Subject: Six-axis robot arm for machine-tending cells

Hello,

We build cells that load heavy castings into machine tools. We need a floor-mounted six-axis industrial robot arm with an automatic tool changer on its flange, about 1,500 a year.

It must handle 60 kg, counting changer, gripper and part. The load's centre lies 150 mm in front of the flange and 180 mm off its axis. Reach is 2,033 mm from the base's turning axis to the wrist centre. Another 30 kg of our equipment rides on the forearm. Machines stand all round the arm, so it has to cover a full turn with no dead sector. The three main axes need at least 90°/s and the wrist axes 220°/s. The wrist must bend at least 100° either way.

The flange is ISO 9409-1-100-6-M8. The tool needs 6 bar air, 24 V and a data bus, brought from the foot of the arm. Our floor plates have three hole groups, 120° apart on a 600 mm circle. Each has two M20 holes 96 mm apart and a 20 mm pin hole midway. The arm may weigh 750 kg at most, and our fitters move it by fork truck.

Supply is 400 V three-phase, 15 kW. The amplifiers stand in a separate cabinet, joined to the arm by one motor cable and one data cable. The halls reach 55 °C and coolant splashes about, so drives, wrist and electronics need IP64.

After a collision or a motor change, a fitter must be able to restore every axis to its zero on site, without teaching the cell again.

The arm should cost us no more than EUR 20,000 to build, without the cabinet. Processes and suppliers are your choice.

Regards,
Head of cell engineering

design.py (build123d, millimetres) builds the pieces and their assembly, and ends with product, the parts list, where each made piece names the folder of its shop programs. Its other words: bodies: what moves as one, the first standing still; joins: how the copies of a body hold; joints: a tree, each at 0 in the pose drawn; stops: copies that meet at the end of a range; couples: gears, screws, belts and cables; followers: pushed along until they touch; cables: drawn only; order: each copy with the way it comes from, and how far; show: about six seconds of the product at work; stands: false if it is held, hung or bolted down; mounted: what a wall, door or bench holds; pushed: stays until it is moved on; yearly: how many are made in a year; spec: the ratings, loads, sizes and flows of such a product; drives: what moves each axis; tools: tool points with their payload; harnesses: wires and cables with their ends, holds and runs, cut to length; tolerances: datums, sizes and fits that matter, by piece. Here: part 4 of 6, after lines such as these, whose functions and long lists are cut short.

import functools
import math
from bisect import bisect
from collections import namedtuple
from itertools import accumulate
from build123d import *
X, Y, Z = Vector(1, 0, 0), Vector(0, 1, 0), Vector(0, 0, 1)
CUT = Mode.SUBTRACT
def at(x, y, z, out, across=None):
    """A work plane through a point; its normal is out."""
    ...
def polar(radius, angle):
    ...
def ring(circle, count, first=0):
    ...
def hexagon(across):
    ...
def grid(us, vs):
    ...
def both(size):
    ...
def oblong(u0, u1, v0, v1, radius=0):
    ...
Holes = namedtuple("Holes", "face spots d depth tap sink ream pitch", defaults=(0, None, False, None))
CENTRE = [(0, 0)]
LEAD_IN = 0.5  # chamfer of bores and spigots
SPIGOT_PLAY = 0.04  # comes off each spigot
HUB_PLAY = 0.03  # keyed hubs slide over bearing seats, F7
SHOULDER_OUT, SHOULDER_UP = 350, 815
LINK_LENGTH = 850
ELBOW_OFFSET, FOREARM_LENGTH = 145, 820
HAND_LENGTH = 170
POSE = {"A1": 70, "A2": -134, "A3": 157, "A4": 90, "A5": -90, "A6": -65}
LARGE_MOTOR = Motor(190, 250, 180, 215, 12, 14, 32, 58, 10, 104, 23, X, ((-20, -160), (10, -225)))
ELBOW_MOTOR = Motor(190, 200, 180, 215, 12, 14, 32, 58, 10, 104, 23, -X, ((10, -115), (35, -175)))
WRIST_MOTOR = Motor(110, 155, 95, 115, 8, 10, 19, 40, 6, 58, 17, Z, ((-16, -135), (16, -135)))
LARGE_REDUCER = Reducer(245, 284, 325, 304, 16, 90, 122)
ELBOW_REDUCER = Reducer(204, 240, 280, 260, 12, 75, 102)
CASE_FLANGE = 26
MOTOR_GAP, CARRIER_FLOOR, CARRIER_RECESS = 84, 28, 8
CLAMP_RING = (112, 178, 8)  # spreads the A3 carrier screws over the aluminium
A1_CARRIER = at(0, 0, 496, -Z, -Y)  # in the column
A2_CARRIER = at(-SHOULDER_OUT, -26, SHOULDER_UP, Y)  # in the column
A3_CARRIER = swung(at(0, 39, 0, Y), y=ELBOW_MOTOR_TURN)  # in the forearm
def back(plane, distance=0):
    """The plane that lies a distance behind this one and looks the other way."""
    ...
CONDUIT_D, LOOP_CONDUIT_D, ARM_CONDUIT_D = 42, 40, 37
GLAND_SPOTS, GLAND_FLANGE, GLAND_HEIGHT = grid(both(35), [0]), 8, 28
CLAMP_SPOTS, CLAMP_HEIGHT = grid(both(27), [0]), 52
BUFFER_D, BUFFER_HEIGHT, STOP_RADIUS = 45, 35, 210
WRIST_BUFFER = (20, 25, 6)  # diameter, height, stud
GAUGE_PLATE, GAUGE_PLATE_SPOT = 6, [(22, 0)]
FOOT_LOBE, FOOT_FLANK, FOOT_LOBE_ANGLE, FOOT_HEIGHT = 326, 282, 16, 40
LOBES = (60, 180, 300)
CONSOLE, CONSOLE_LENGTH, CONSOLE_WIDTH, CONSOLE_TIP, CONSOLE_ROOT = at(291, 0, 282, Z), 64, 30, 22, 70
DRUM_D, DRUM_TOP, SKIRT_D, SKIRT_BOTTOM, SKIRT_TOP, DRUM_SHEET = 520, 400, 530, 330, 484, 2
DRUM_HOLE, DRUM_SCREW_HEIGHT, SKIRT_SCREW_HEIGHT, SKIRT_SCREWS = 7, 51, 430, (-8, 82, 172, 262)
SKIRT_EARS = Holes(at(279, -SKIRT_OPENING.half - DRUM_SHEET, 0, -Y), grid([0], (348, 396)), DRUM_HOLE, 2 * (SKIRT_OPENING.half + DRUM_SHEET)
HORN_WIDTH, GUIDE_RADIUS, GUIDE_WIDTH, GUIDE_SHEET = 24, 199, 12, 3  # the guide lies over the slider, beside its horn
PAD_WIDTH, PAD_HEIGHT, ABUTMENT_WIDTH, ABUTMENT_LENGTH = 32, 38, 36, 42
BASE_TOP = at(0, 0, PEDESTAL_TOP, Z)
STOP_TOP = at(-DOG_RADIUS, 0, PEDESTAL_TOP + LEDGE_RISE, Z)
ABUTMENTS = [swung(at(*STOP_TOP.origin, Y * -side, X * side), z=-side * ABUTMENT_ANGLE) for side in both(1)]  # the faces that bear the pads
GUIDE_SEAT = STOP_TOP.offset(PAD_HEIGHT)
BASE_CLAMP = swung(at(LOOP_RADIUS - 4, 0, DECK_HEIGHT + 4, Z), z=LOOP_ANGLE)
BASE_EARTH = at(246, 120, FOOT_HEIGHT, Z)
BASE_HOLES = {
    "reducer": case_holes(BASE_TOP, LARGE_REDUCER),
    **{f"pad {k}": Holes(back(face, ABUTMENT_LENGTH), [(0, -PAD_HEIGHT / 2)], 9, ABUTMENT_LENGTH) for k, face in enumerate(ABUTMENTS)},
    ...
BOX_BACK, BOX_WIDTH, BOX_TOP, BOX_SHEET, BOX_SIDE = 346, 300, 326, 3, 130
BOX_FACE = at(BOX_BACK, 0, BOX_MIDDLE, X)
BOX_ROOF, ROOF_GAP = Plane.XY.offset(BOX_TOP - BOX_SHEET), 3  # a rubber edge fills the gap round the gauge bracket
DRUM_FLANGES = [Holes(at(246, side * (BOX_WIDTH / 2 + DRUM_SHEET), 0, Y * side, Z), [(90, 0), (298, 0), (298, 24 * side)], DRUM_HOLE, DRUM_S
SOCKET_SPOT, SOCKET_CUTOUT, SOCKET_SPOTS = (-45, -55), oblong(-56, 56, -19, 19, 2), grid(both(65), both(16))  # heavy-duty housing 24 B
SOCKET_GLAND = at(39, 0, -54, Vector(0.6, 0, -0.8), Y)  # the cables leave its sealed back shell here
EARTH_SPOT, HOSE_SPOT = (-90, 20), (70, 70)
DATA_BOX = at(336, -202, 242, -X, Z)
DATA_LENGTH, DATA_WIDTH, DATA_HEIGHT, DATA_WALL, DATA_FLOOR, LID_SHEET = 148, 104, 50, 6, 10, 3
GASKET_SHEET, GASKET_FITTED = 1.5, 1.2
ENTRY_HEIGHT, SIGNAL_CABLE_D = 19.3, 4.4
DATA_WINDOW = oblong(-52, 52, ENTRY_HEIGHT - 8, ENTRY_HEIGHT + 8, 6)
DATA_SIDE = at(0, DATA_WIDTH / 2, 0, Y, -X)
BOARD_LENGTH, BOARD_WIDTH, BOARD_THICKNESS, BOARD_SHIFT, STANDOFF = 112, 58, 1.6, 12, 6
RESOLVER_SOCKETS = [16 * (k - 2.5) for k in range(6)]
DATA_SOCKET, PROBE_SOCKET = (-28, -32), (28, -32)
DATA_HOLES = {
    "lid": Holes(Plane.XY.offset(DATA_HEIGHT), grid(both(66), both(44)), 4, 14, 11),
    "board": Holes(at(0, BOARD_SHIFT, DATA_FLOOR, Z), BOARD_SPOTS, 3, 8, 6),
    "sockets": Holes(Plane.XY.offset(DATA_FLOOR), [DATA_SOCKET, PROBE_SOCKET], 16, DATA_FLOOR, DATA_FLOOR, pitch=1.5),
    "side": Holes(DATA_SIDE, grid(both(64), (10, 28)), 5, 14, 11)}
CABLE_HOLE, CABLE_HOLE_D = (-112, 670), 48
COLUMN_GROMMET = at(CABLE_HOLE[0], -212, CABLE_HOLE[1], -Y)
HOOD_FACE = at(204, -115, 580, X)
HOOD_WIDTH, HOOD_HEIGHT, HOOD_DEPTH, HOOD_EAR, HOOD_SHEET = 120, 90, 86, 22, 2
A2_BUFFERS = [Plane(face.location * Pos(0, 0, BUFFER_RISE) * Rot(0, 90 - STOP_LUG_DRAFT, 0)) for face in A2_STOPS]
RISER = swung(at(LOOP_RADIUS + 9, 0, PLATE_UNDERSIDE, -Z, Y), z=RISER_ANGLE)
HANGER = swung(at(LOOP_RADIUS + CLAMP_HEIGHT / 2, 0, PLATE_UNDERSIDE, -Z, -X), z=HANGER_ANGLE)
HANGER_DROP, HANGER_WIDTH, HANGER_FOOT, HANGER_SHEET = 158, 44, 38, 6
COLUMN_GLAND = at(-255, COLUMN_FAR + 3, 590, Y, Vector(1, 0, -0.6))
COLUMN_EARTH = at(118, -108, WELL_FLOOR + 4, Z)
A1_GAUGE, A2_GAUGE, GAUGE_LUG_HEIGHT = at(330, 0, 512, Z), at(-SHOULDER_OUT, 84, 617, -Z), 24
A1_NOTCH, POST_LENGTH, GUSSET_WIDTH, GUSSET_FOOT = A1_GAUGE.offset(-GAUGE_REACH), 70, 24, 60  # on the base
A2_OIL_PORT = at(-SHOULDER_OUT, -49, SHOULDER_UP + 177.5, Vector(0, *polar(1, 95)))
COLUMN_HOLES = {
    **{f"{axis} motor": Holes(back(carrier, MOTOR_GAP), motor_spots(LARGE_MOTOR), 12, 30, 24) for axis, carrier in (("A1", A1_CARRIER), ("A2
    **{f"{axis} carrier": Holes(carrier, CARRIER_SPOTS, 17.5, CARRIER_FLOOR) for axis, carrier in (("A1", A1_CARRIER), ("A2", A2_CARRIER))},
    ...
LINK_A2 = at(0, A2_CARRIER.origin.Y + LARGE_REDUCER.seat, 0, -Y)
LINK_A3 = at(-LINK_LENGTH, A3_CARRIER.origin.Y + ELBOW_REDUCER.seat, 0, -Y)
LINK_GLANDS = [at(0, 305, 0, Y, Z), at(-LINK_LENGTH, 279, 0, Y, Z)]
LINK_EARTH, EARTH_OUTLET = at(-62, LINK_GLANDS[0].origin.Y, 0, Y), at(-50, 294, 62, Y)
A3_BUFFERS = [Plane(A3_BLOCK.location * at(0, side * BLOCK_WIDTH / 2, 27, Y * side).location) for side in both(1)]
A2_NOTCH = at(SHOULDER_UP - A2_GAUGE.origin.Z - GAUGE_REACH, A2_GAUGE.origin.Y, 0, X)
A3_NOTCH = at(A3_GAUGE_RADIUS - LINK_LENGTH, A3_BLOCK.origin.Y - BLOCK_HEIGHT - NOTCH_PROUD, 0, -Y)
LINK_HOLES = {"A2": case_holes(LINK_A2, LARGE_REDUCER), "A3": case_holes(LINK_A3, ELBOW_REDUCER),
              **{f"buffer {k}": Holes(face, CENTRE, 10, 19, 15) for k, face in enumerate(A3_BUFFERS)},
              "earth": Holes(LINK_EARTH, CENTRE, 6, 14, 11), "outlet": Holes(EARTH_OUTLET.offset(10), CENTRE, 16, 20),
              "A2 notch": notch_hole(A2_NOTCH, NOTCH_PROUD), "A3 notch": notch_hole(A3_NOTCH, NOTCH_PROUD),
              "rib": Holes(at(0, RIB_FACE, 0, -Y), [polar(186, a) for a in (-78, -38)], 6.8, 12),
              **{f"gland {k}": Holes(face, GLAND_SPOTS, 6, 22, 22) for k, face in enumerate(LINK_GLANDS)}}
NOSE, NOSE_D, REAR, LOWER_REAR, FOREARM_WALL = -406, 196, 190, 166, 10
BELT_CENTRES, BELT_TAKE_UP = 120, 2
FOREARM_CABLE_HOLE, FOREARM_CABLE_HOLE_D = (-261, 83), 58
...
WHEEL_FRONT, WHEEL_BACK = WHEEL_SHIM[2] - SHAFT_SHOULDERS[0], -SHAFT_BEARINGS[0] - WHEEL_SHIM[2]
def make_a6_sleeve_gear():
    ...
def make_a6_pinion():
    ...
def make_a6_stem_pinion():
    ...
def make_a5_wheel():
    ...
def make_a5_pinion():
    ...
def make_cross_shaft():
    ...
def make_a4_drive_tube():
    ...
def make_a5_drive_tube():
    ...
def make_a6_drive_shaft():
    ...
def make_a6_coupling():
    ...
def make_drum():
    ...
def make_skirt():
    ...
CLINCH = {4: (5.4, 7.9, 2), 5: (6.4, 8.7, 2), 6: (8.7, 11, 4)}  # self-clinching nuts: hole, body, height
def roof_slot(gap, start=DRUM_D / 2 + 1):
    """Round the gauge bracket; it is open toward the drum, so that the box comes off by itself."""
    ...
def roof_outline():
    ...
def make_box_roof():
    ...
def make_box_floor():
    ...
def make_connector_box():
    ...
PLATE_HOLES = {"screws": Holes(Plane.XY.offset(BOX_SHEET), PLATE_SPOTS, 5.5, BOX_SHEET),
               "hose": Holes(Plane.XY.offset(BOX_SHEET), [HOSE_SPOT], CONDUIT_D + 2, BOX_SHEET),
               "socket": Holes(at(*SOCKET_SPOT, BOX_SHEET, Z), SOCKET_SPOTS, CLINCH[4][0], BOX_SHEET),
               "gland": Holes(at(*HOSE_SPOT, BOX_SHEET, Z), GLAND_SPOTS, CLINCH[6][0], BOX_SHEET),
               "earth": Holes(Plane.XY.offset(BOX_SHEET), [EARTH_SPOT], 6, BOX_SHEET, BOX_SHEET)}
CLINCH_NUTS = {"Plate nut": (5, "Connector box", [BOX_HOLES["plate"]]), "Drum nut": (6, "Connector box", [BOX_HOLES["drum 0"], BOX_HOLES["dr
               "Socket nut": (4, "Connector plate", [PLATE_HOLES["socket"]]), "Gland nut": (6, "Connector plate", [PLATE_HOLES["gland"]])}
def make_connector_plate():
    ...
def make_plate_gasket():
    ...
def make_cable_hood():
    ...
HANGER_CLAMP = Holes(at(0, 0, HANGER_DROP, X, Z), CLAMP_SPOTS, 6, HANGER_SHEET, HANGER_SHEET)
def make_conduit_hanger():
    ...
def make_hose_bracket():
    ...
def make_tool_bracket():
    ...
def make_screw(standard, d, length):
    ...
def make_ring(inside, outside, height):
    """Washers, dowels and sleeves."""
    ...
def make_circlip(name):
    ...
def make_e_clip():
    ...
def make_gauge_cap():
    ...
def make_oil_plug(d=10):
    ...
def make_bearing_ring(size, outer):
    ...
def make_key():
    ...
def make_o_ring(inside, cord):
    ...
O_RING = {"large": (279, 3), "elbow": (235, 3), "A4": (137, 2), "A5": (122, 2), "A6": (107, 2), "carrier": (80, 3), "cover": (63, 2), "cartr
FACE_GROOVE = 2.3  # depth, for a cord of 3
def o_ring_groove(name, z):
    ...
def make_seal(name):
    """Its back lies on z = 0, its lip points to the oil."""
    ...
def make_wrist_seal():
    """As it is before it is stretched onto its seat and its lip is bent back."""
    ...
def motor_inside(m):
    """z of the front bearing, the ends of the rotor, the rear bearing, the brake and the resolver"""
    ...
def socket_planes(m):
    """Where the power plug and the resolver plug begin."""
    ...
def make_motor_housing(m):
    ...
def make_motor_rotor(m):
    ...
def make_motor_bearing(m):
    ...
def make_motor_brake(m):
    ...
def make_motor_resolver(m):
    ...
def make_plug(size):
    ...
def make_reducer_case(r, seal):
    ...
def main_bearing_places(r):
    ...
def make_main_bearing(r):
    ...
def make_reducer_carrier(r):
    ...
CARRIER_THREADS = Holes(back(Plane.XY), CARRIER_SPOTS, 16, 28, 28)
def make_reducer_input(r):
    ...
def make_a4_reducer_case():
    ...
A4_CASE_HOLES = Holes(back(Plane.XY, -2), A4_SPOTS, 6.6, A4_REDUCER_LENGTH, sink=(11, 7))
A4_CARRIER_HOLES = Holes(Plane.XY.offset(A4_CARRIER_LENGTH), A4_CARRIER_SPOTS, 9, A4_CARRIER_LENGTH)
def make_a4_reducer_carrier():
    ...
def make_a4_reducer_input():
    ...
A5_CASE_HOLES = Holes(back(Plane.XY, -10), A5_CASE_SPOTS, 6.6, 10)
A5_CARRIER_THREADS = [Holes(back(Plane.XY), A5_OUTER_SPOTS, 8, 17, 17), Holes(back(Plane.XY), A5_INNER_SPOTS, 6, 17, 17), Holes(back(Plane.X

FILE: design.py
def make_a5_reducer_case():
    with BuildPart() as case:
        turn([(110.2, 4), (A5_CASE, 4), (A5_CASE, 10), (156, 10, LEAD_IN), (156, 20), (A5_CASE - SPIGOT_PLAY, 20), (A5_CASE - SPIGOT_PLAY, 52, 1), (24.2, 52), (24.2, 47), (110.2, 47)])
        o_ring_groove("A5", 27)
        drill(A5_CASE_HOLES)
    return case.part


def make_a5_reducer_carrier():
    with BuildPart() as carrier:
        turn([(0, 9), (20, 9), (20, 0, LEAD_IN), (110, 0, 1), (110, 46), (24.2, 46), (24.2, 23), (0, 23)])
        disc(35, 29.9, 42.1, mode=CUT)
        drill(*A5_CARRIER_THREADS)
    return carrier.part


def make_a5_reducer_input():
    end = SHAFT_SHOULDERS[0] - FORK_NEAR
    with BuildPart() as sleeve:
        disc(24, 24, end, bore=12 + HUB_PLAY)
        disc(34, 30, 42, bore=12 + HUB_PLAY)
        keyway(12, 24, end)
    return sleeve.part


A6_CASE_HOLES = Holes(Plane.XY.offset(SWIVEL_TOP + 10), A6_CASE_SPOTS, 6.6, 10)
A6_CARRIER_THREADS = Holes(Plane.XY.offset(A6_CARRIER_FACE), FLANGE_SPOTS, 8, 18, 18)
A6_INPUT_THREAD = Holes(back(Plane.XY, -A6_PINION[0][1]), CENTRE, 5, 14, 14)


def make_a6_reducer_case():
    with BuildPart() as case:
        turn([(20.2, 45), (44, 45, 2), (44, 98), (A6_CASE - SPIGOT_PLAY, 98, 1), (A6_CASE - SPIGOT_PLAY, SWIVEL_TOP), (NECK_D, SWIVEL_TOP, LEAD_IN), (NECK_D, SWIVEL_TOP + 10, LEAD_IN), (124, SWIVEL_TOP + 10),
              (124, 134), (A6_CARRIER + 0.2, 134), (A6_CARRIER + 0.2, 103), (20.2, 103)])
        o_ring_groove("A6", SWIVEL_TOP - 6)
        drill(A6_CASE_HOLES)
    return case.part


def make_a6_reducer_carrier():
    with BuildPart() as carrier:
        turn([(0, 116), (20.2, 116), (20.2, 104), (A6_CARRIER - SPIGOT_PLAY, 104), (A6_CARRIER - SPIGOT_PLAY, A6_CARRIER_FACE, LEAD_IN), (0, A6_CARRIER_FACE)])
        drill(A6_CARRIER_THREADS)
        pad(CARRIER_SLOT, -CARRIER_SLOT_DEPTH, 0, A6_CARRIER_THREADS.face, CUT)
    return carrier.part


def make_a6_reducer_input():
    with BuildPart() as shaft:
        disc(20, A6_PINION_END, 115)
        pad(spline_outline(A6_SPLINE), A6_PINION[0][1] + 0.8, A6_PINION_END)
        drill(A6_INPUT_THREAD)
    return shaft.part


Pulley = namedtuple("Pulley", "bore belt hub z0 z1 key rims grams")
PULLEYS = {"Motor pulley": Pulley(WRIST_MOTOR.shaft, 15, 36, -36, 9, WRIST_MOTOR.key, False, 520),
           "A4 tube pulley": Pulley(40, 15, 46, -19, 9, KEY_WIDTH, True, 270), "A5 tube pulley": Pulley(25, 15, 31, -9, 16, KEY_WIDTH, True, 360),
           "A5 wrist pulley": Pulley(12, 15, 19, -9, 10, KEY_WIDTH, True, 400), "A6 wrist pulley": Pulley(25, 9, 31, -14, 7, KEY_WIDTH, True, 250)}
BELT_BACK, BELT_LAND = 1.2, 0.57  # HTD 5M, from the pitch line
PULLEY_SET_SCREW = Holes(at(0, 18, -22, Y), CENTRE, 5, 8.5, 8.5)


@functools.cache
def make_pulley(name):
    p, tip = PULLEYS[name], PULLEY_R - BELT_LAND
    half = p.belt / 2 + 1.5
    with BuildPart() as pulley:
        pad([polar(r, k * 360 / PULLEY_TEETH + a) for k in range(PULLEY_TEETH) for r, a in ((tip, -3.4), (tip - 2.2, -1.7), (tip - 2.2, 1.7), (tip, 3.4))], -half, half)
        disc(p.hub, p.z0, p.z1)
        for z in (-half, half - 1) if p.rims else ():
            disc(68, z, z + 1)
        disc(p.bore + HUB_PLAY, p.z0, p.z1, mode=CUT)
        keyway(p.bore, p.z0, p.z1, p.key)
        if name == "Motor pulley":
            drill(PULLEY_SET_SCREW._replace(depth=10, tap=10))
    return pulley.part


def belt_outline(centres, roller=None, out=0):
    """The pitch line, or one that lies further out."""
    return hull([(0, 0, PULLEY_R + out), (centres, 0, PULLEY_R + out), *([(*roller, out - ROLLER_D / 2 - BELT_BACK)] if roller else [])])


@functools.cache
def make_belt(centres, width, roller=None):
    line = belt_outline(centres, roller).outer_wire()
    teeth, start = round(line.length / BELT_PITCH), line.param_at_point((0, -PULLEY_R, 0))
    sense = math.copysign(1, (line % start).X)

    def spot(s, depth):
        share = (start + s / teeth / BELT_PITCH) % 1
        return tuple(line @ share + Z.cross(line % share) * sense * depth)[:2]

    tooth = ((-1.7, BELT_LAND), (-0.7, 2.5), (0.7, 2.5), (1.7, BELT_LAND))
    with BuildPart() as belt:
        extrude(belt_outline(centres, roller, BELT_BACK), width / 2, both=True)
        pad([spot(k * BELT_PITCH + s, depth) for k in range(teeth) for s, depth in tooth], *both(width / 2), mode=CUT)
    return belt.part


ECCENTRIC_HOLE = Holes(Plane.XY.offset(ROLLER_HEIGHT), [(ECCENTRICITY, 0)], 5.3, ROLLER_HEIGHT, sink=(9.5, 6))


@functools.cache
def make_tension_eccentric():
    with BuildPart() as eccentric:
        disc(14, 0, 6, at(ECCENTRICITY, 0, 0, Z))
        turn([(0, 6), (20, 6), (20, 12), (24, 12), (24, 18), (20, 18), (20, ROLLER_HEIGHT), (0, ROLLER_HEIGHT)])
        drill(ECCENTRIC_HOLE, Holes(ECCENTRIC_HOLE.face, grid([-4], both(4)), 3, 4))  # the small holes take a pin spanner
    return eccentric.part


@functools.cache
def make_tension_roller():
    with BuildPart() as roller:
        turn([(20.1, 6.5), (ROLLER_D, 6.5, LEAD_IN), (ROLLER_D, 23.5, LEAD_IN), (20.1, 23.5), (20.1, 18.05), (24.1, 18.05), (24.1, 11.95), (20.1, 11.95)])
    return roller.part


@functools.cache
def make_buffer(d=BUFFER_D, height=BUFFER_HEIGHT, thread=10):
    with BuildPart() as buffer:
        turn([(0, -12), (thread, -12, thread / 10), (thread, 0), (d, 0), (d, height, 2), (0, height)])
    return buffer.part


@functools.cache
def make_gland(conduit):
    with BuildPart() as gland:
        extrude(hull([(-35, 0, 8), (0, 0, conduit / 2 + 4), (35, 0, 8), (0, 0, conduit / 2 + 4)]), GLAND_FLANGE, dir=Z)
        turn([(0, 0), (conduit + 7, 0), (conduit + 7, GLAND_HEIGHT, 1), (0, GLAND_HEIGHT)])
        disc(conduit, 0, GLAND_HEIGHT, mode=CUT)
        drill(Holes(Plane.XY.offset(GLAND_FLANGE), GLAND_SPOTS, 6.6, GLAND_FLANGE))
    return gland.part


@functools.cache
def make_conduit_clamp():
    with BuildPart() as clamp:
        pad(oblong(-35, 35, -14, 14, 6), 0, CLAMP_HEIGHT)
        disc(CONDUIT_D, -14, 14, at(0, 0, CLAMP_HEIGHT / 2, Y), CUT)
        drill(Holes(Plane.XY.offset(CLAMP_HEIGHT), CLAMP_SPOTS, 6.6, CLAMP_HEIGHT))
    return clamp.part


HOSE_GUIDE_THREADS = Holes(back(Plane.XY), CLAMP_SPOTS, 6, 14, 14)


def make_hose_guide():
    with BuildPart() as guide:
        pad(oblong(-35, 35, -14, 14, 6), 0, CLAMP_HEIGHT + 4)
        turn([(0, -14), (CONDUIT_D + 8, -14), (CONDUIT_D + 3, -5), (CONDUIT_D + 3, 5), (CONDUIT_D + 8, 14), (0, 14)], at(0, 0, CLAMP_HEIGHT / 2, Y), CUT)
        drill(HOSE_GUIDE_THREADS)
    return guide.part


def make_hose_end():
    with BuildPart() as end:
        disc(CONDUIT_D, 0, 15, at(0, 0, CLAMP_HEIGHT / 2, Y))
        pad(oblong(*both(CONDUIT_D / 2), *both(CONDUIT_D / 2), 4), 14, 42, at(0, 0, CLAMP_HEIGHT / 2, Y))
    return end.part


def make_cable_clip():
    eye = at(0, 0, CLIP_HEIGHT, X)
    with BuildPart() as clip:
        turn([(0, -8), (8, -8, 0.8), (8, 0), (15, 0), (15, CLIP_HEIGHT - 10), (0, CLIP_HEIGHT - 10)])
        disc(ARM_CONDUIT_D + 4, -7, 7, eye)
        disc(ARM_CONDUIT_D, -8, 8, eye, CUT)
    return clip.part


def make_grommet(hole):
    with BuildPart() as grommet:
        turn([(hole - 13, -7, 2), (hole + 2, -7, 1.5), (hole + 2, 7, 1.5), (hole - 13, 7, 2)])
    return grommet.part


def make_sealing_grommet(hole, *lines):
    """Split, and tight on each line that passes it: (diameter, plane across the line)."""
    with BuildPart() as grommet:
        turn([(0, -7), (hole + 2, -7, 1.5), (hole + 2, 7, 1.5), (0, 7)])
        for d, plane in lines:
            disc(d, -20, 20, plane, CUT)
    return grommet.part


def make_roof_seal():
    with BuildPart() as seal:
        pad(roof_slot(ROOF_GAP + 4), -1.5, BOX_SHEET + 1.5)
        pad(roof_slot(-0.4), -2, BOX_SHEET + 2, mode=CUT)
        extrude(roof_outline(), BOX_SHEET, dir=Z, mode=CUT)
    return seal.part


def make_cable_entry():
    """It plugs the windows of both boxes and grips the six resolver cables."""
    with BuildPart() as entry:
        for grow, z0, z1 in ((0.4, -2, BOX_SHEET), (3, BOX_SHEET, 14)):
            pad([(u + math.copysign(grow, u), v + math.copysign(grow, v - ENTRY_HEIGHT), r + grow) for u, v, r in DATA_WINDOW], z0, z1)
        drill(Holes(Plane.XY.offset(14), grid(RESOLVER_SOCKETS, [ENTRY_HEIGHT]), SIGNAL_CABLE_D, 16))
    return entry.part


def make_inspection_cap():
    with BuildPart() as cap:
        turn([(0, 0), (INSPECTION_D - 6, 0), (INSPECTION_D - 6, -8), (INSPECTION_D + 2, -8, 1.5), (INSPECTION_D + 2, 0), (56, 0), (56, 4, 1.5), (0, 4)])
    return cap.part


def make_motor_socket():
    with BuildPart() as socket:
        pad(oblong(-70, 70, -22, 22, 4), 0, 4)
        pad(oblong(-59, 59, -21, 21, 5), 4, 28)
        pad(oblong(-53, 53, -16, 16, 2), 14, 28, mode=CUT)
        pad(oblong(-55, 55, -18, 18, 3), -50, 0)
        turn([(0, -22), (34, -22), (34, 0, 1), (0, 0)], SOCKET_GLAND)
        drill(Holes(Plane.XY.offset(4), SOCKET_SPOTS, 4.5, 4))
    return socket.part


@functools.cache
def make_panel_socket():
    with BuildPart() as socket:
        turn([(0, -12), (16, -12, 0.8), (16, 0), (12, 0), (12, 16, LEAD_IN), (9, 16), (9, 8), (0, 8)])
        pad(ring(22, 6), 0, 4)
    return socket.part


@functools.cache
def make_standoff():
    with BuildPart() as standoff:
        pad(ring(6.3, 6), 0, STANDOFF)
        disc(3, -5, 0)
        drill(STANDOFF_THREAD)
    return standoff.part


STANDOFF_THREAD = Holes(Plane.XY.offset(STANDOFF), CENTRE, 3, 5, 5)


@functools.cache
def make_nut():
    with BuildPart() as nut:
        pad(hexagon(10), 0, 5.2)
        disc(6, 0, 5.2, mode=CUT)
    return nut.part


@functools.cache
def make_clinch_nut(d):
    shank, outside, height = CLINCH[d]
    with BuildPart() as nut:
        turn([(d, -0.9), (shank, -0.9), (shank, 0), (outside, 0), (outside, height), (d, height)])
    return nut.part


CHANGER_HOLES = Holes(Plane.XY.offset(CHANGER_HEIGHT), ADAPTER_HOLES["changer"].spots, 9, CHANGER_HEIGHT, sink=(14, 11))


def make_changer_body():
    with BuildPart() as changer:
        turn([(0, -6), (CHANGER_PILOT - SPIGOT_PLAY, -6, LEAD_IN), (CHANGER_PILOT - SPIGOT_PLAY, 0), (CHANGER_D, 0, 1), (CHANGER_D, CHANGER_HEIGHT, 2), (0, CHANGER_HEIGHT)])
        pad(oblong(-70, 70, -70, -58), 0, CHANGER_HEIGHT, mode=CUT)
        pad(oblong(-70, 70, 65, 70), 0, CHANGER_HEIGHT, mode=CUT)
        drill(CHANGER_HOLES)
        pad(TOOL_SLOT, 0, 9, mode=CUT)
    return changer.part


def make_changer_lock():
    with BuildPart() as lock:
        turn([(0, 0), (90, 0), (90, 3), (66, 3), (66, 22, 3), (34, 22), (34, 14), (20, 14), (20, 20, 1), (0, 20)])
        for u, v in ring(62, 6):
            add(Solid.make_sphere(5).moved(Pos(u, v, 12)))
    return lock.part


def make_air_module():
    with BuildPart() as module:
        pad(oblong(-55, 55, -112, -58, 4), 6, CHANGER_HEIGHT)
        for u in both(14):
            turn([(0, 112), (17, 112), (17, 128), (13, 128), (13, 146, 1), (8, 146), (8, 130), (0, 130)], at(u + 10, 0, 26, -Y))
    return module.part


def make_signal_module():
    with BuildPart() as module:
        pad([(-20, 65), (20, 65), (20, 98, 4), (8, 120, 4), (-8, 120, 4), (-20, 98, 4)], 6, CHANGER_HEIGHT)
    return module.part


def make_valve_terminal():
    with BuildPart() as valves:
        pad(oblong(-88, 88, -40, 40, 4), 0, 22)
        for k in range(-3, 4):
            pad(oblong(18 * k - 8, 18 * k + 8, -36, 36, 2), 22, 56)
        turn([(0, 88), (50, 88), (50, 138, 10), (0, 138)], at(0, 0, 26, -X))
        drill(Holes(Plane.XY.offset(22), VALVE_SPOTS, 6.6, 22))
    return valves.part


# ================================================================ where the links stand
BASE = Rot(0, 0, POSE["A1"])
COLUMN = Pos()
LINK = Pos(-SHOULDER_OUT, 0, SHOULDER_UP) * Rot(0, -POSE["A2"], 0)
ARM = LINK * Pos(-LINK_LENGTH, 0, 0) * Rot(0, -POSE["A3"], 0)
WRIST = ARM * Pos(-FOREARM_LENGTH, 0, ELBOW_OFFSET) * Rot(POSE["A4"], 0, 0)
SWIVEL = WRIST * Rot(0, -90 - POSE["A5"], 0)
FLANGE = SWIVEL * Pos(0, 0, HAND_LENGTH) * Rot(0, 0, POSE["A6"])


def on(link, plane, up=0):
    return link * plane.location * Pos(0, 0, up)


def up(place, z):
    return place * Pos(0, 0, z)


def facing_back(place, z):
    return on(place, back(Plane.XY, -z))


JOINT = {"A1": on(COLUMN, A1_CARRIER), "A2": on(COLUMN, A2_CARRIER), "A3": on(ARM, A3_CARRIER)}
REDUCER = {"A1": LARGE_REDUCER, "A2": LARGE_REDUCER, "A3": ELBOW_REDUCER}
CASE = {"A1": on(BASE, back(BASE_TOP), -LARGE_REDUCER.seat), "A2": on(LINK, back(LINK_A2), -LARGE_REDUCER.seat), "A3": on(LINK, back(LINK_A3), -ELBOW_REDUCER.seat),
        "A4": on(ARM, at(WRIST_BACK - FOREARM_LENGTH, 0, ELBOW_OFFSET, X)), "A5": on(SWIVEL, at(0, FORK_NEAR, 0, Y)), "A6": SWIVEL}
MOTOR = {"A1": LARGE_MOTOR, "A2": LARGE_MOTOR, "A3": ELBOW_MOTOR, "A4": WRIST_MOTOR, "A5": WRIST_MOTOR, "A6": WRIST_MOTOR}
MOTOR_KINDS = {"Large motor": ("A1", "A2"), "Elbow motor": ("A3",), "Wrist motor": ("A4", "A5", "A6")}
MOTOR_AT = {**{axis: up(place, -MOTOR_GAP) for axis, place in JOINT.items()},
            "A4": on(ARM, at(*A4_MOTOR.origin, -X, Z)), "A5": on(ARM, at(*A5_MOTOR.origin, -X, -Y)), "A6": on(ARM, back(A6_SPACER), -SPACER_LENGTH)}
SHAFTS = on(WRIST, at(FOREARM_LENGTH, 0, 0, X))
ROTOR_AT = {**MOTOR_AT, "A6": on(SHAFTS, back(Plane.XY), -REAR - SPACER_LENGTH)}
PINIONS, CROSS, FORK = on(WRIST, at(CROSS_AXIS, 0, 0, X)), on(WRIST, at(CROSS_AXIS, 0, 0, Y)), on(WRIST, at(0, 0, 0, Y))
CARTRIDGES = [up(CROSS, SLEEVE_BEARING), up(FORK, SLEEVE_BEARING), up(PINIONS, PINION_BEARING)]
A4_OUTPUT, A5_OUTPUT = on(WRIST, at(WRIST_BACK, 0, 0, X)), up(FORK, FORK_NEAR)
ROLLERS = {axis: FORK * Pos(*ROLLER_SPOTS[axis], CASE_FLOOR + plane - A6_BELT_PLANE) for axis, plane in (("A6", A6_BELT_PLANE), ("A5", A5_BELT_PLANE))}
BOX, PLATE, DATA = on(BASE, BOX_FACE), on(BASE, BOX_FACE, GASKET_FITTED), on(BASE, DATA_BOX)
BOARD = DATA * Pos(0, BOARD_SHIFT, DATA_FLOOR + STANDOFF)
MOTOR_SOCKET, HOSE_GLAND, EARTH = (PLATE * Pos(*spot, BOX_SHEET) for spot in (SOCKET_SPOT, HOSE_SPOT, EARTH_SPOT))
BONDS = {"base": on(BASE, BASE_EARTH), "link arm": on(LINK, LINK_EARTH), "column": on(COLUMN, COLUMN_EARTH), "forearm": on(ARM, FOREARM_EARTH)}  # earth points, bare of paint
TOOTHED_WASHER = 0.7
PANEL_SOCKETS = [on(DATA, at(*spot, 0, -Z)) for spot in (DATA_SOCKET, PROBE_SOCKET)]

SLIDER = on(BASE, STOP_TOP)
PADS = [on(BASE, back(face)) * Pos(0, -PAD_HEIGHT / 2) * Rot(0, 0, turned) * PAD_END.location.inverse() for face, turned in zip(ABUTMENTS, (180, 0))]
BUFFERS = [*(on(COLUMN, face) for face in A2_BUFFERS), *(on(LINK, face) for face in A3_BUFFERS)]
ARM_GLANDS = [on(COLUMN, COLUMN_GLAND), *(on(LINK, face) for face in LINK_GLANDS), on(ARM, FOREARM_GLAND)]
CLAMPS = [on(BASE, BASE_CLAMP), on(HANGER.location, HANGER_CLAMP.face), on(ARM, HOSE_CLAMP), on(FLANGE, TOOL_CLAMP)]
OIL_PORTS = [*(on(WRIST, face) for face in WRIST_PORTS), *(on(SWIVEL, face) for face in SWIVEL_PORTS)]
GAUGES = [on(COLUMN, A1_GAUGE), on(COLUMN, A2_GAUGE), on(ARM, A3_GAUGE), on(on(ARM, NOSE_FACE), A4_GAUGE), on(WRIST, A5_GAUGE), on(SWIVEL, A6_GAUGE)]
NOTCHES = [on(BASE, A1_NOTCH), on(LINK, A2_NOTCH), on(LINK, A3_NOTCH), on(SWIVEL, A5_NOTCH), on(FLANGE, A6_NOTCH)]
KEYS = [*(on(place, key_plane(25, A6_BELT_PLANE - 1)) for place in (CROSS, FORK)), *(on(place, key_plane(12, z)) for place in (CROSS, FORK) for z in CROSS_SHAFT_KEYS),
        *(on(SHAFTS, key_plane(40, z)) for z in A4_TUBE_KEYS), on(SHAFTS, key_plane(25, A5_TUBE_KEY))]
# size, places
BEARINGS = {"Gear bearing": ("6805", [up(place, z) for place in CARTRIDGES for z in (0, BEARING_SPAN)]),
            "Pinion bearing": ("6803", [up(PINIONS, A6_PINION_BEARING)]),
            "Stem bearing": ("6801", [up(PINIONS, STEM_BEARING)]),
            "Cross shaft bearing": ("6901", [up(CROSS, SHAFT_BEARINGS[0] - 6), up(CROSS, SHAFT_BEARINGS[1]), up(FORK, SHAFT_BEARINGS[1])]),
            "Swivel bearing": ("61810", [up(FORK, SWIVEL_BEARING)]),
            "A4 tube bearing": ("61808", [up(SHAFTS, A4_TUBE_BEARING)]),
            "A5 tube bearing": ("6805", [up(SHAFTS, A5_TUBE_BEARING)])}

Screws = namedtuple("Screws", "body d length places standard", defaults=("ISO4762",))


def over(link, holes, grip=0):
    """The places of screw heads over a hole pattern."""
    return [link * holes.face.location * Pos(u, v, grip - (holes.sink[1] if holes.sink else 0)) for u, v in holes.spots]


def gland_screws(body_name, *places):
    return Screws(body_name, 6, 16, [place * Pos(u, v, GLAND_FLANGE) for place in places for u, v in GLAND_SPOTS])


def clamp_screws(body_name, place):
    return Screws(body_name, 6, 60, [place * Pos(u, v, CLAMP_HEIGHT) for u, v in CLAMP_SPOTS])


SCREWS = {
    "A1 case screw": Screws("base", 12, 50, over(BASE, BASE_HOLES["reducer"], CASE_FLANGE)),
    "Pad screw": Screws("base", 8, 60, [p for k in (0, 1) for p in over(BASE, BASE_HOLES[f"pad {k}"])]),
    "Guide screw": Screws("base", 5, 10, over(BASE, BASE_HOLES["guide"], GUIDE_SHEET), "ISO7380"),
    "Drum flange screw": Screws("base", 6, 12, [p for h in DRUM_FLANGES for p in over(BASE, h)], "ISO7380"),
    "Gauge bracket screw": Screws("base", 8, 35, over(BASE, BASE_HOLES["console screws"])),
    "Base clamp screw": clamp_screws("base", CLAMPS[0]),
    "Drum screw": Screws("base", 6, 12, [p for a in LOBES for p in over(BASE, BASE_HOLES[f"drum {a}"], DRUM_SHEET)], "ISO7380"),
    "Box screw": Screws("base", 8, 16, over(BASE, BASE_HOLES["box"], BOX_SHEET)),
    "Plate screw": Screws("base", 5, 12, over(PLATE, PLATE_HOLES["screws"])),
    "Socket screw": Screws("base", 4, 10, over(PLATE, PLATE_HOLES["socket"], 4)),
    "Hose gland screw": gland_screws("base", HOSE_GLAND),
    "Earth screw": Screws("base", 6, 16, [on(EARTH, back(Plane.XY), BOX_SHEET)]),
    **{f"{name.capitalize()} earth screw": Screws(name, 6, 10, [up(place, TOOTHED_WASHER)]) for name, place in BONDS.items()},
    "Data box screw": Screws("base", 5, 12, over(DATA, DATA_HOLES["side"], BOX_SHEET)),
    "Board screw": Screws("base", 3, 5, over(DATA, DATA_HOLES["board"], STANDOFF + BOARD_THICKNESS)),
    "Lid screw": Screws("base", 4, 12, over(DATA, DATA_HOLES["lid"], GASKET_FITTED + LID_SHEET)),
    "A1 carrier screw": Screws("column", 16, 50, over(JOINT["A1"], CARRIER_THREADS, CARRIER_FLOOR)),
    "A2 carrier screw": Screws("column", 16, 50, over(JOINT["A2"], CARRIER_THREADS, CARRIER_FLOOR)),
    "A1 motor screw": Screws("column", 12, 35, over(COLUMN, COLUMN_HOLES["A1 motor"], LARGE_MOTOR.flange)),
    "A2 motor screw": Screws("column", 12, 35, over(COLUMN, COLUMN_HOLES["A2 motor"], LARGE_MOTOR.flange)),
    "Skirt screw, thread lock": Screws("column", 6, 10, [p for a in SKIRT_SCREWS for p in over(COLUMN, COLUMN_HOLES[f"skirt {a}"], DRUM_SHEET)]),
    "Riser screw": gland_screws("column", RISER.location),
    "Hanger screw, thread lock": Screws("column", 6, 16, over(COLUMN, COLUMN_HOLES["hanger"], HANGER_SHEET), "ISO7380"),
    "Hanger clamp screw": clamp_screws("column", CLAMPS[1]),
    "Column gland screw": gland_screws("column", ARM_GLANDS[0]),
    "Hood screw": Screws("column", 6, 10, over(COLUMN, COLUMN_HOLES["hood"], HOOD_SHEET), "ISO7380"),
    "Skirt seam screw": Screws("column", 6, 12, over(COLUMN, SKIRT_EARS)),
    "A2 case screw": Screws("link arm", 12, 50, over(LINK, LINK_HOLES["A2"], CASE_FLANGE)),
    "A3 case screw": Screws("link arm", 12, 50, over(LINK, LINK_HOLES["A3"], CASE_FLANGE)),
    "Link gland screw": gland_screws("link arm", *ARM_GLANDS[1:3]),
    "A3 carrier screw": Screws("forearm", 16, 60, over(JOINT["A3"], CARRIER_THREADS, CARRIER_FLOOR + CLAMP_RING[2])),
    "A3 motor screw": Screws("forearm", 12, 35, over(ARM, FOREARM_HOLES["A3 motor"], ELBOW_MOTOR.flange)),
    "A4 motor screw": Screws("forearm", 8, 25, over(ARM, FOREARM_HOLES["A4 motor"], WRIST_MOTOR.flange)),
    "A5 motor screw": Screws("forearm", 8, 25, over(ARM, FOREARM_HOLES["A5 motor"], WRIST_MOTOR.flange)),
    "A6 motor screw": Screws("forearm", 8, 60, over(ARM, FOREARM_HOLES["A6 motor"], WRIST_MOTOR.flange + SPACER_LENGTH)),
    "Draw screw": Screws("forearm", 5, 20, [on(ARM, face) for face in EARS]),
    "Gauge plate screw": Screws("forearm", 5, 16, [place * Pos(GAUGE_PLATE_SPOT[0]) for place in GAUGES[2:4]]),
    "Forearm gland screw": gland_screws("forearm", ARM_GLANDS[3]),
    "Hose bracket screw": Screws("forearm", 8, 25, over(ARM, HOSE_BRACKET_HOLES["pad"])),
    "Hose clamp screw": clamp_screws("forearm", CLAMPS[2])._replace(length=70),
    "Nose screw": Screws("forearm", 6, 30, over(ARM, FOREARM_HOLES["nose"], A4_FLANGE)),
    "A4 case screw": Screws("forearm", 6, 60, over(CASE["A4"], A4_CASE_HOLES)),
    "A4 carrier screw": Screws("wrist", 8, 90, over(A4_OUTPUT, A4_CARRIER_HOLES, NOTCH_RING[2])),
    "Fork screw": Screws("wrist", 8, 30, over(WRIST, WRIST_HOLES["A5 outer"])),
    "Inner fork screw": Screws("wrist", 6, 30, over(WRIST, WRIST_HOLES["A5 inner"])),
    "Plug screw": Screws("wrist", 6, 40, [on(WRIST, WRIST_SEATS["A5"].face, 3)]),
    "Cartridge screw": Screws("wrist", 5, 12, [p for place in CARTRIDGES[:2] for p in over(place, SLEEVE_CARTRIDGE_HOLES)], "ISO10642"),
    "Round cover screw": Screws("wrist", 4, 12, over(WRIST, WRIST_HOLES["round cover"], 4), "ISO7380"),
    "Belt cover screw": Screws("wrist", 5, 20, over(up(FORK, CASE_RIM), COVER_HOLES["screws"])),
    "A6 roller screw": Screws("wrist", 5, 25, over(ROLLERS["A6"], ECCENTRIC_HOLE)),
    "A5 roller screw": Screws("wrist", 5, 45, over(ROLLERS["A5"], ECCENTRIC_HOLE)),
    "A5 case screw": Screws("swivel", 6, 20, over(CASE["A5"], A5_CASE_HOLES)),
    "A6 case screw": Screws("swivel", 6, 20, over(SWIVEL, A6_CASE_HOLES)),
    "Pinion screw, thread lock": Screws("A6 input", 5, 12, over(SWIVEL, A6_INPUT_THREAD, 1.2), "ISO7380"),
    "Coupling screw": Screws("A6 rotor", 5, 6, over(SHAFTS, COUPLING_SCREW, 6 - COUPLING_SCREW.depth), "ISO4026"),
    **{f"{axis} pulley screw": Screws(f"{axis} rotor", 5, 8, over(up(MOTOR_AT[axis], MOTOR_BELT_PLANE), PULLEY_SET_SCREW, 8 - PULLEY_SET_SCREW.depth), "ISO4026") for axis in ("A4", "A5")},
    "Flange screw": Screws("flange", 8, 30, over(FLANGE, TOOL_FLANGE_HOLES["carrier"])),
    "Adapter screw": Screws("flange", 8, 20, over(FLANGE, ADAPTER_HOLES["flange"])),
    "Changer screw": Screws("flange", 8, 45, over(up(FLANGE, ADAPTER_HEIGHT), CHANGER_HOLES)),
    "Bracket screw": Screws("flange", 8, 25, over(FLANGE, ADAPTER_HOLES["bracket"])),
    "Valve screw": Screws("flange", 6, 30, over(FLANGE, BRACKET_HOLES["valves"], 22)),
    "Rail screw": Screws("flange", 6, 30, over(FLANGE, BRACKET_HOLES["rail"], RAIL_SIZE)),
    "Tool clamp screw": clamp_screws("flange", CLAMPS[3])}


def screws(name):
    s = SCREWS[name]
    return [place * make_screw(s.standard, s.d, s.length) for place in s.places]


def clinch_nuts(name):
    d, sheet, patterns = CLINCH_NUTS[name]
    return [on(place, back(Plane.XY, BOX_SHEET)) * make_clinch_nut(d) for holes in patterns for place in over(BOX if sheet == "Connector box" else PLATE, holes)]


def rings(name, outer):
    size, places = BEARINGS[name]
    return [place * make_bearing_ring(size, outer) for place in places]


def motors(kind, make, places=MOTOR_AT, inside=None):
    """One part of each motor of a kind; inside: which of the stations along its shaft."""
    return [up(places[axis], z) * make(MOTOR[axis]) for axis in MOTOR_KINDS[kind] for z in ([motor_inside(MOTOR[axis])[k] for k in inside] if inside else [0])]


def plugs(size):
    return [on(MOTOR_AT[axis], socket) * make_plug(size) for axis, m in MOTOR.items() if m.plug == size for socket in socket_planes(m)]


if __name__ == "__main__":
    assembly = Compound(children=[
        BASE * make_base(),  # Base-1
        BASE * make_drum(),  # Drum-1
        SLIDER * make_trailing_stop(),  # Trailing stop-1
        on(BASE, GUIDE_SEAT) * make_stop_guide(),  # Stop guide-1
        *[place * make_stop_pad() for place in PADS],  # Stop pad
        on(BASE, CONSOLE) * make_gauge_bracket(),  # Gauge bracket-1
        *[place * make_ring(0, 6, 24) for place in over(BASE, BASE_HOLES["console pins"], -14)],  # Gauge bracket dowel
        on(BASE, A1_NOTCH, -POST_LENGTH) * make_gauge_post(),  # Gauge post-1
        BOX * make_connector_box(),  # Connector box-1
        on(BASE, BOX_ROOF) * make_box_roof(),  # Box roof-1
        on(BASE, BOX_ROOF) * make_roof_seal(),  # Roof seal-1
        up(BASE, FOOT_HEIGHT) * make_box_floor(),  # Box floor-1
        BOX * make_plate_gasket(),  # Plate gasket-1
        PLATE * make_connector_plate(),  # Connector plate-1
        MOTOR_SOCKET * make_motor_socket(),  # Motor socket-1
        *clinch_nuts("Plate nut"),  # Plate nut
        *clinch_nuts("Drum nut"),  # Drum nut
        *clinch_nuts("Socket nut"),  # Socket nut
        *clinch_nuts("Gland nut"),  # Gland nut
        *[place * make_ring(6.4, 11, TOOTHED_WASHER) for place in (EARTH, *BONDS.values())],  # Earth toothed washer
        up(EARTH, TOOTHED_WASHER) * make_nut(),  # Earth nut-1
        DATA * make_data_box(),  # Data box-1
        up(DATA, DATA_HEIGHT) * make_lid_gasket(),  # Lid gasket-1
        up(DATA, DATA_HEIGHT + GASKET_FITTED) * make_data_box_lid(),  # Data box lid-1
        on(DATA, DATA_SIDE) * make_cable_entry(),  # Cable entry grommet-1
        BOARD * make_resolver_board(),  # Resolver board-1
        *[place * make_standoff() for place in over(DATA, DATA_HOLES["board"])],  # Standoff
        *[place * make_panel_socket() for place in PANEL_SOCKETS],  # Panel socket
        COLUMN * make_column(),  # Column-1
        COLUMN * make_skirt(),  # Skirt-1
        *[facing_back(place, -SKIRT_EARS.depth) * make_nut() for place in over(COLUMN, SKIRT_EARS)],  # Skirt nut
        on(COLUMN, A2_OIL_PORT) * make_oil_plug(22),  # Shoulder oil plug-1
        on(COLUMN, HANGER) * make_conduit_hanger(),  # Conduit hanger-1
        on(COLUMN, HOOD_FACE, HOOD_DEPTH) * make_cable_hood(),  # Cable hood-1
        *[place * make_buffer() for place in BUFFERS],  # Buffer
        LINK * make_link_arm(),  # Link arm-1
        facing_back(JOINT["A3"], -CARRIER_FLOOR) * make_clamp_ring(),  # Clamp ring-1
        ARM * make_forearm(),  # Forearm-1
        on(ARM, INSPECTION_CAP) * make_inspection_cap(),  # Inspection cap-1
        on(ARM, CABLE_CLIP) * make_cable_clip(),  # Cable clip-1
        on(COLUMN, COLUMN_GROMMET) * make_grommet(CABLE_HOLE_D),  # Column grommet-1
        on(ARM, FOREARM_GROMMET) * make_sealing_grommet(FOREARM_CABLE_HOLE_D, CONDUIT_WAY),  # Forearm grommet-1
        on(LINK, EARTH_OUTLET) * make_grommet(LINK_HOLES["outlet"].d),  # Earth grommet-1
        on(ARM, SUPPLY_OUTLET) * make_sealing_grommet(FOREARM_HOLES["outlet"].d, *SUPPLY_WAYS.values()),  # Supply grommet-1
        HOSE_GLAND * make_gland(CONDUIT_D),  # Large gland-1
        *[place * make_gland(LOOP_CONDUIT_D) for place in ARM_GLANDS[::3]],  # Loop gland
        *[place * make_gland(LOOP_CONDUIT_D) for place in ARM_GLANDS[1:3]],  # Swivel gland
        RISER.location * make_gland(ARM_CONDUIT_D),  # Gland-1
        *[place * make_conduit_clamp() for place in CLAMPS],  # Conduit clamp
        CLAMPS[2] * make_hose_end(),  # Hose end-1
        ARM * make_hose_bracket(),  # Hose bracket-1
        on(ARM, HOSE_GUIDE) * make_hose_guide(),  # Hose guide-1
        *[place * make_gauge_cartridge() for place in GAUGES],  # Gauge cartridge
        *[up(place, GAUGE_COLLAR) * make_gauge_cap() for place in GAUGES],  # Gauge cap
        *[up(place, SPRING_SEATS[0]) * make_gauge_spring() for place in GAUGES],  # Gauge spring
        *[up(place, z) * make_e_clip() for place in GAUGES for z in PIN_CLIPS],  # Gauge clip
        *[place * make_gauge_pin() for place in GAUGES[:4] + GAUGES[5:]],  # Gauge pin
        GAUGES[4] * make_long_gauge_pin(),  # Long gauge pin-1
        *[up(place, -GAUGE_PLATE) * make_gauge_plate() for place in GAUGES[2:4]],  # Gauge plate
        *[place * make_notch_pin() for place in NOTCHES],  # Notch pin
        up(A4_OUTPUT, A4_CARRIER_LENGTH) * make_notch_ring(),  # Notch ring-1
        CASE["A1"] * make_reducer_case(LARGE_REDUCER, "large"),  # A1 reducer case-1
        *[up(CASE["A1"], z) * make_main_bearing(LARGE_REDUCER) for z in main_bearing_places(LARGE_REDUCER)],  # A1 main bearing
        JOINT["A1"] * make_reducer_carrier(LARGE_REDUCER),  # A1 reducer carrier-1
        JOINT["A1"] * make_reducer_input(LARGE_REDUCER),  # A1 reducer input-1
        up(CASE["A1"], LARGE_REDUCER.seat + 12) * make_o_ring(*O_RING["large"]),  # A1 O-ring-1
        CASE["A2"] * make_reducer_case(LARGE_REDUCER, "large"),  # A2 reducer case-1
        *[up(CASE["A2"], z) * make_main_bearing(LARGE_REDUCER) for z in main_bearing_places(LARGE_REDUCER)],  # A2 main bearing
        JOINT["A2"] * make_reducer_carrier(LARGE_REDUCER),  # A2 reducer carrier-1
        JOINT["A2"] * make_reducer_input(LARGE_REDUCER),  # A2 reducer input-1
        up(CASE["A2"], LARGE_REDUCER.seat + 12) * make_o_ring(*O_RING["large"]),  # A2 O-ring-1
        CASE["A3"] * make_reducer_case(ELBOW_REDUCER, "elbow"),  # A3 reducer case-1
        *[up(CASE["A3"], z) * make_main_bearing(ELBOW_REDUCER) for z in main_bearing_places(ELBOW_REDUCER)],  # A3 main bearing
        JOINT["A3"] * make_reducer_carrier(ELBOW_REDUCER),  # A3 reducer carrier-1
        JOINT["A3"] * make_reducer_input(ELBOW_REDUCER),  # A3 reducer input-1
        up(CASE["A3"], ELBOW_REDUCER.seat + 12) * make_o_ring(*O_RING["elbow"]),  # A3 O-ring-1
        *[up(place, FACE_GROOVE / 2) * make_o_ring(*O_RING["carrier"]) for place in JOINT.values()],  # Carrier O-ring
        *[up(place, -CARRIER_FLOOR) * make_seal("Shaft seal") for place in JOINT.values()],  # Shaft seal
        *motors("Large motor", make_motor_housing),  # Large motor stator
        *motors("Large motor", make_motor_rotor, ROTOR_AT),  # Large motor rotor
        *motors("Large motor", make_motor_bearing, inside=(0, 3)),  # Large motor bearing
        *motors("Large motor", make_motor_brake, inside=(4,)),  # Large motor brake
        *motors("Large motor", make_motor_resolver, inside=(5,)),  # Large motor resolver
        *motors("Elbow motor", make_motor_housing),  # Elbow motor stator
        *motors("Elbow motor", make_motor_rotor, ROTOR_AT),  # Elbow motor rotor
        *motors("Elbow motor", make_motor_bearing, inside=(0, 3)),  # Elbow motor bearing
        *motors("Elbow motor", make_motor_brake, inside=(4,)),  # Elbow motor brake
        *motors("Elbow motor", make_motor_resolver, inside=(5,)),  # Elbow motor resolver
        *motors("Wrist motor", make_motor_housing),  # Wrist motor stator
        *motors("Wrist motor", make_motor_rotor, ROTOR_AT),  # Wrist motor rotor
        *motors("Wrist motor", make_motor_bearing, inside=(0, 3)),  # Wrist motor bearing
        *motors("Wrist motor", make_motor_brake, inside=(4,)),  # Wrist motor brake
        *motors("Wrist motor", make_motor_resolver, inside=(5,)),  # Wrist motor resolver
        *plugs(23),  # M23 plug
        *plugs(17),  # M17 plug
        on(ARM, A6_SPACER) * make_motor_spacer(),  # Motor spacer-1
        *[up(MOTOR_AT[axis], MOTOR_BELT_PLANE) * make_pulley("Motor pulley") for axis in ("A4", "A5")],  # Motor pulley
        up(SHAFTS, LOWER_REAR - MOTOR_BELT_PLANE) * make_pulley("A4 tube pulley"),  # A4 tube pulley-1

        up(SHAFTS, REAR - MOTOR_BELT_PLANE) * make_pulley("A5 tube pulley"),  # A5 tube pulley-1
        *[up(MOTOR_AT[axis], MOTOR_BELT_PLANE) * Rot(0, 0, way) * make_belt(BELT_CENTRES, 15) for axis, way in (("A4", 0), ("A5", 180))],  # Motor belt
        SHAFTS * make_a4_drive_tube(),  # A4 drive tube-1
        SHAFTS * make_a5_drive_tube(),  # A5 drive tube-1
        SHAFTS * make_a6_drive_shaft(),  # A6 drive shaft-1
        on(SHAFTS, COUPLING_PIN.face, -31) * make_ring(2.4, COUPLING_PIN.d, 30),  # Coupling pin-1
        SHAFTS * make_a6_coupling(),  # A6 coupling-1
        up(SHAFTS, A4_TUBE_BEARING + 7) * make_circlip("Bulkhead circlip"),  # Bulkhead circlip-1
        up(SHAFTS, A4_PULLEY_END) * make_circlip("Tube circlip"),  # Tube circlip-1
        on(ARM, NOSE_FACE) * make_a4_housing(),  # A4 housing-1
        CASE["A4"] * make_a4_reducer_case(),  # A4 reducer case-1
        A4_OUTPUT * make_a4_reducer_carrier(),  # A4 reducer carrier-1
        A4_OUTPUT * make_a4_reducer_input(),  # A4 reducer input-1
        up(CASE["A4"], A4_REDUCER_LENGTH + 5) * make_o_ring(*O_RING["A4"]),  # A4 O-ring-1
        A4_OUTPUT * make_wrist_seal(),  # Wrist seal-1
        WRIST * make_wrist_body(),  # Wrist body-1
        *[place * make_buffer(*WRIST_BUFFER) for place in over(WRIST, WRIST_HOLES["buffers"])],  # Wrist buffer
        on(WRIST, ROUND_COVER) * make_round_cover(),  # Round cover-1
        *[place * make_o_ring(*O_RING["cover"]) for place in (on(WRIST, ROUND_COVER, COVER_SEAL), up(CARTRIDGES[2], SPIGOT_SEAL))],  # Cover O-ring
        up(FORK, CASE_RIM) * make_belt_cover(),  # Belt cover-1
        *[place * make_oil_plug(BELT_PORT_D) for place in over(up(FORK, CASE_RIM), COVER_HOLES["ports"])],  # Belt port plug
        *[place * make_ring(0, 4, 12) for place in over(WRIST, WRIST_HOLES["pins"], -6)],  # Cover dowel
        PINIONS * make_a5_pinion(),  # A5 pinion-1
        on(CROSS, back(Plane.XY)) * make_a5_wheel(),  # A5 wheel-1
        *[up(CROSS, z) * make_ring(WHEEL_SHIM[0] + HUB_PLAY, *WHEEL_SHIM[1:]) for z in (-WHEEL_FRONT, SHAFT_BEARINGS[0])],  # Wheel shim
        PINIONS * make_a6_stem_pinion(),  # A6 stem pinion-1
        up(PINIONS, STEM_SHOULDER) * make_ring(STEM_SHIM[0] + HUB_PLAY, *STEM_SHIM[1:]),  # Stem shim-1
        SWIVEL * make_a6_pinion(),  # A6 pinion-1
        up(SWIVEL, A6_PINION_BACK) * make_ring(*PINION_SHIM),  # Pinion shim-1
        *[up(place, CASE_FLOOR) * make_cartridge_shim() for place in (CROSS, FORK)],  # Cartridge shim
        *[place * make_a6_sleeve_gear() for place in (CROSS, FORK)],  # A6 sleeve gear
        *[place * make_cross_shaft() for place in (CROSS, FORK)],  # Cross shaft
        *[place * make_sleeve_cartridge() for place in CARTRIDGES[:2]],  # Sleeve cartridge
        CARTRIDGES[2] * make_pinion_cartridge(),  # Pinion cartridge-1
        up(CARTRIDGES[2], CARTRIDGE_SEAL) * make_o_ring(*O_RING["cartridge"]),  # Cartridge O-ring-1
        *[up(place, SPIGOT_SEAL) * make_o_ring(*O_RING["sleeve"]) for place in CARTRIDGES[:2]],  # Sleeve O-ring
        *[facing_back(place, SLEEVE_CARTRIDGE[0][1]) * make_seal("Sleeve seal") for place in CARTRIDGES[:2]],  # Sleeve seal
        *[facing_back(place, SLEEVE_END) * make_seal("Cross shaft seal") for place in (CROSS, FORK)],  # Cross shaft seal
        facing_back(PINIONS, PINION_SEAL) * make_seal("Pinion seal"),  # Pinion seal-1
        facing_back(PINIONS, STEM_BEARING + 10) * make_seal("Stem seal"),  # Stem seal-1
        facing_back(FORK, SWIVEL_FAR) * make_seal("Swivel seal"),  # Swivel seal-1
        up(FORK, SWIVEL_BEARING + 7) * make_circlip("Swivel circlip"),  # Swivel circlip-1
        *[place * make_oil_plug() for place in OIL_PORTS],  # Oil plug
        *[up(place, SHAFT_BEARINGS[1] + 6) * make_ring(END_SHIM[0], END_SHIM[1] - 0.1, END_SHIM[2]) for place in (CROSS, FORK)],  # End shim
        *[up(place, 7) * make_bearing_spacer() for place in CARTRIDGES],  # Bearing spacer
        *[up(place, CLIP_PLANE) * make_circlip("Bore circlip") for place in CARTRIDGES],  # Bore circlip
        *[place * make_circlip("Shaft circlip") for place in (up(CROSS, SLEEVE_CLIP), up(FORK, SLEEVE_CLIP), up(CARTRIDGES[2], CLIP_PLANE))],  # Shaft circlip
        *[place * make_key() for place in KEYS],  # Key
        *[up(place, A6_BELT_PLANE) * make_pulley("A6 wrist pulley") for place in (CROSS, FORK)],  # A6 wrist pulley
        *[up(place, A5_BELT_PLANE) * make_pulley("A5 wrist pulley") for place in (CROSS, FORK)],  # A5 wrist pulley
        up(FORK, A6_BELT_PLANE) * make_belt(CROSS_AXIS, 9, ROLLER_SPOTS["A6"]),  # A6 wrist belt-1
        up(FORK, A5_BELT_PLANE) * make_belt(CROSS_AXIS, 15, ROLLER_SPOTS["A5"]),  # A5 wrist belt-1
        *[place * make_tension_eccentric() for place in ROLLERS.values()],  # Tension eccentric
        *[place * make_tension_roller() for place in ROLLERS.values()],  # Tension roller
        ROLLERS["A5"] * Pos(ECCENTRICITY, 0, A6_BELT_PLANE - A5_BELT_PLANE) * make_ring(5.3, 14, A5_BELT_PLANE - A6_BELT_PLANE),  # Roller spacer-1
        CASE["A5"] * make_a5_reducer_case(),  # A5 reducer case-1
        A5_OUTPUT * make_a5_reducer_carrier(),  # A5 reducer carrier-1
        A5_OUTPUT * make_a5_reducer_input(),  # A5 reducer input-1
        up(CASE["A5"], 27) * make_o_ring(*O_RING["A5"]),  # A5 O-ring-1
        on(WRIST, WRIST_SEATS["A5"].face) * make_centring_plug(),  # Centring plug-1
        SWIVEL * make_swivel_housing(),  # Swivel housing-1
        SWIVEL * make_a6_reducer_case(),  # A6 reducer case-1
        up(FLANGE, -HAND_LENGTH) * make_a6_reducer_carrier(),  # A6 reducer carrier-1
        SWIVEL * make_a6_reducer_input(),  # A6 reducer input-1
        up(SWIVEL, SWIVEL_TOP - 6) * make_o_ring(*O_RING["A6"]),  # A6 O-ring-1
        on(SWIVEL, A6_INPUT_THREAD.face) * make_ring(5.3, 15, 1.2),  # Pinion washer-1
        FLANGE * make_tool_flange(),  # Tool flange-1
        FLANGE * Pos(*CARRIER_PIN[0], -FLANGE_DEPTH - 8) * make_ring(0, 6, 16),  # Flange dowel-1
        FLANGE * Pos(*ISO_PIN[0], -8) * make_ring(0, 8, 32),  # Tool dowel-1
        FLANGE * make_tool_adapter(),  # Tool adapter-1
        FLANGE * make_tool_bracket(),  # Tool bracket-1
        up(FLANGE, ADAPTER_HEIGHT) * make_changer_body(),  # Tool changer-1
        up(FLANGE, ADAPTER_HEIGHT + CHANGER_HEIGHT) * make_changer_lock(),  # Changer lock-1
        up(FLANGE, ADAPTER_HEIGHT) * make_air_module(),  # Changer air module-1
        up(FLANGE, ADAPTER_HEIGHT) * make_signal_module(),  # Changer signal module-1
        FLANGE * Pos(VALVE_SPOT) * make_valve_terminal(),  # Valve terminal-1
        FLANGE * Pos(RAIL_SPOT) * make_guard_bar(),  # Guard bar-1
        *rings("Gear bearing", False),  # Gear bearing inner
        *rings("Gear bearing", True),  # Gear bearing outer
        *rings("Pinion bearing", False),  # Pinion bearing inner
        *rings("Pinion bearing", True),  # Pinion bearing outer
        *rings("Stem bearing", False),  # Stem bearing inner
        *rings("Stem bearing", True),  # Stem bearing outer
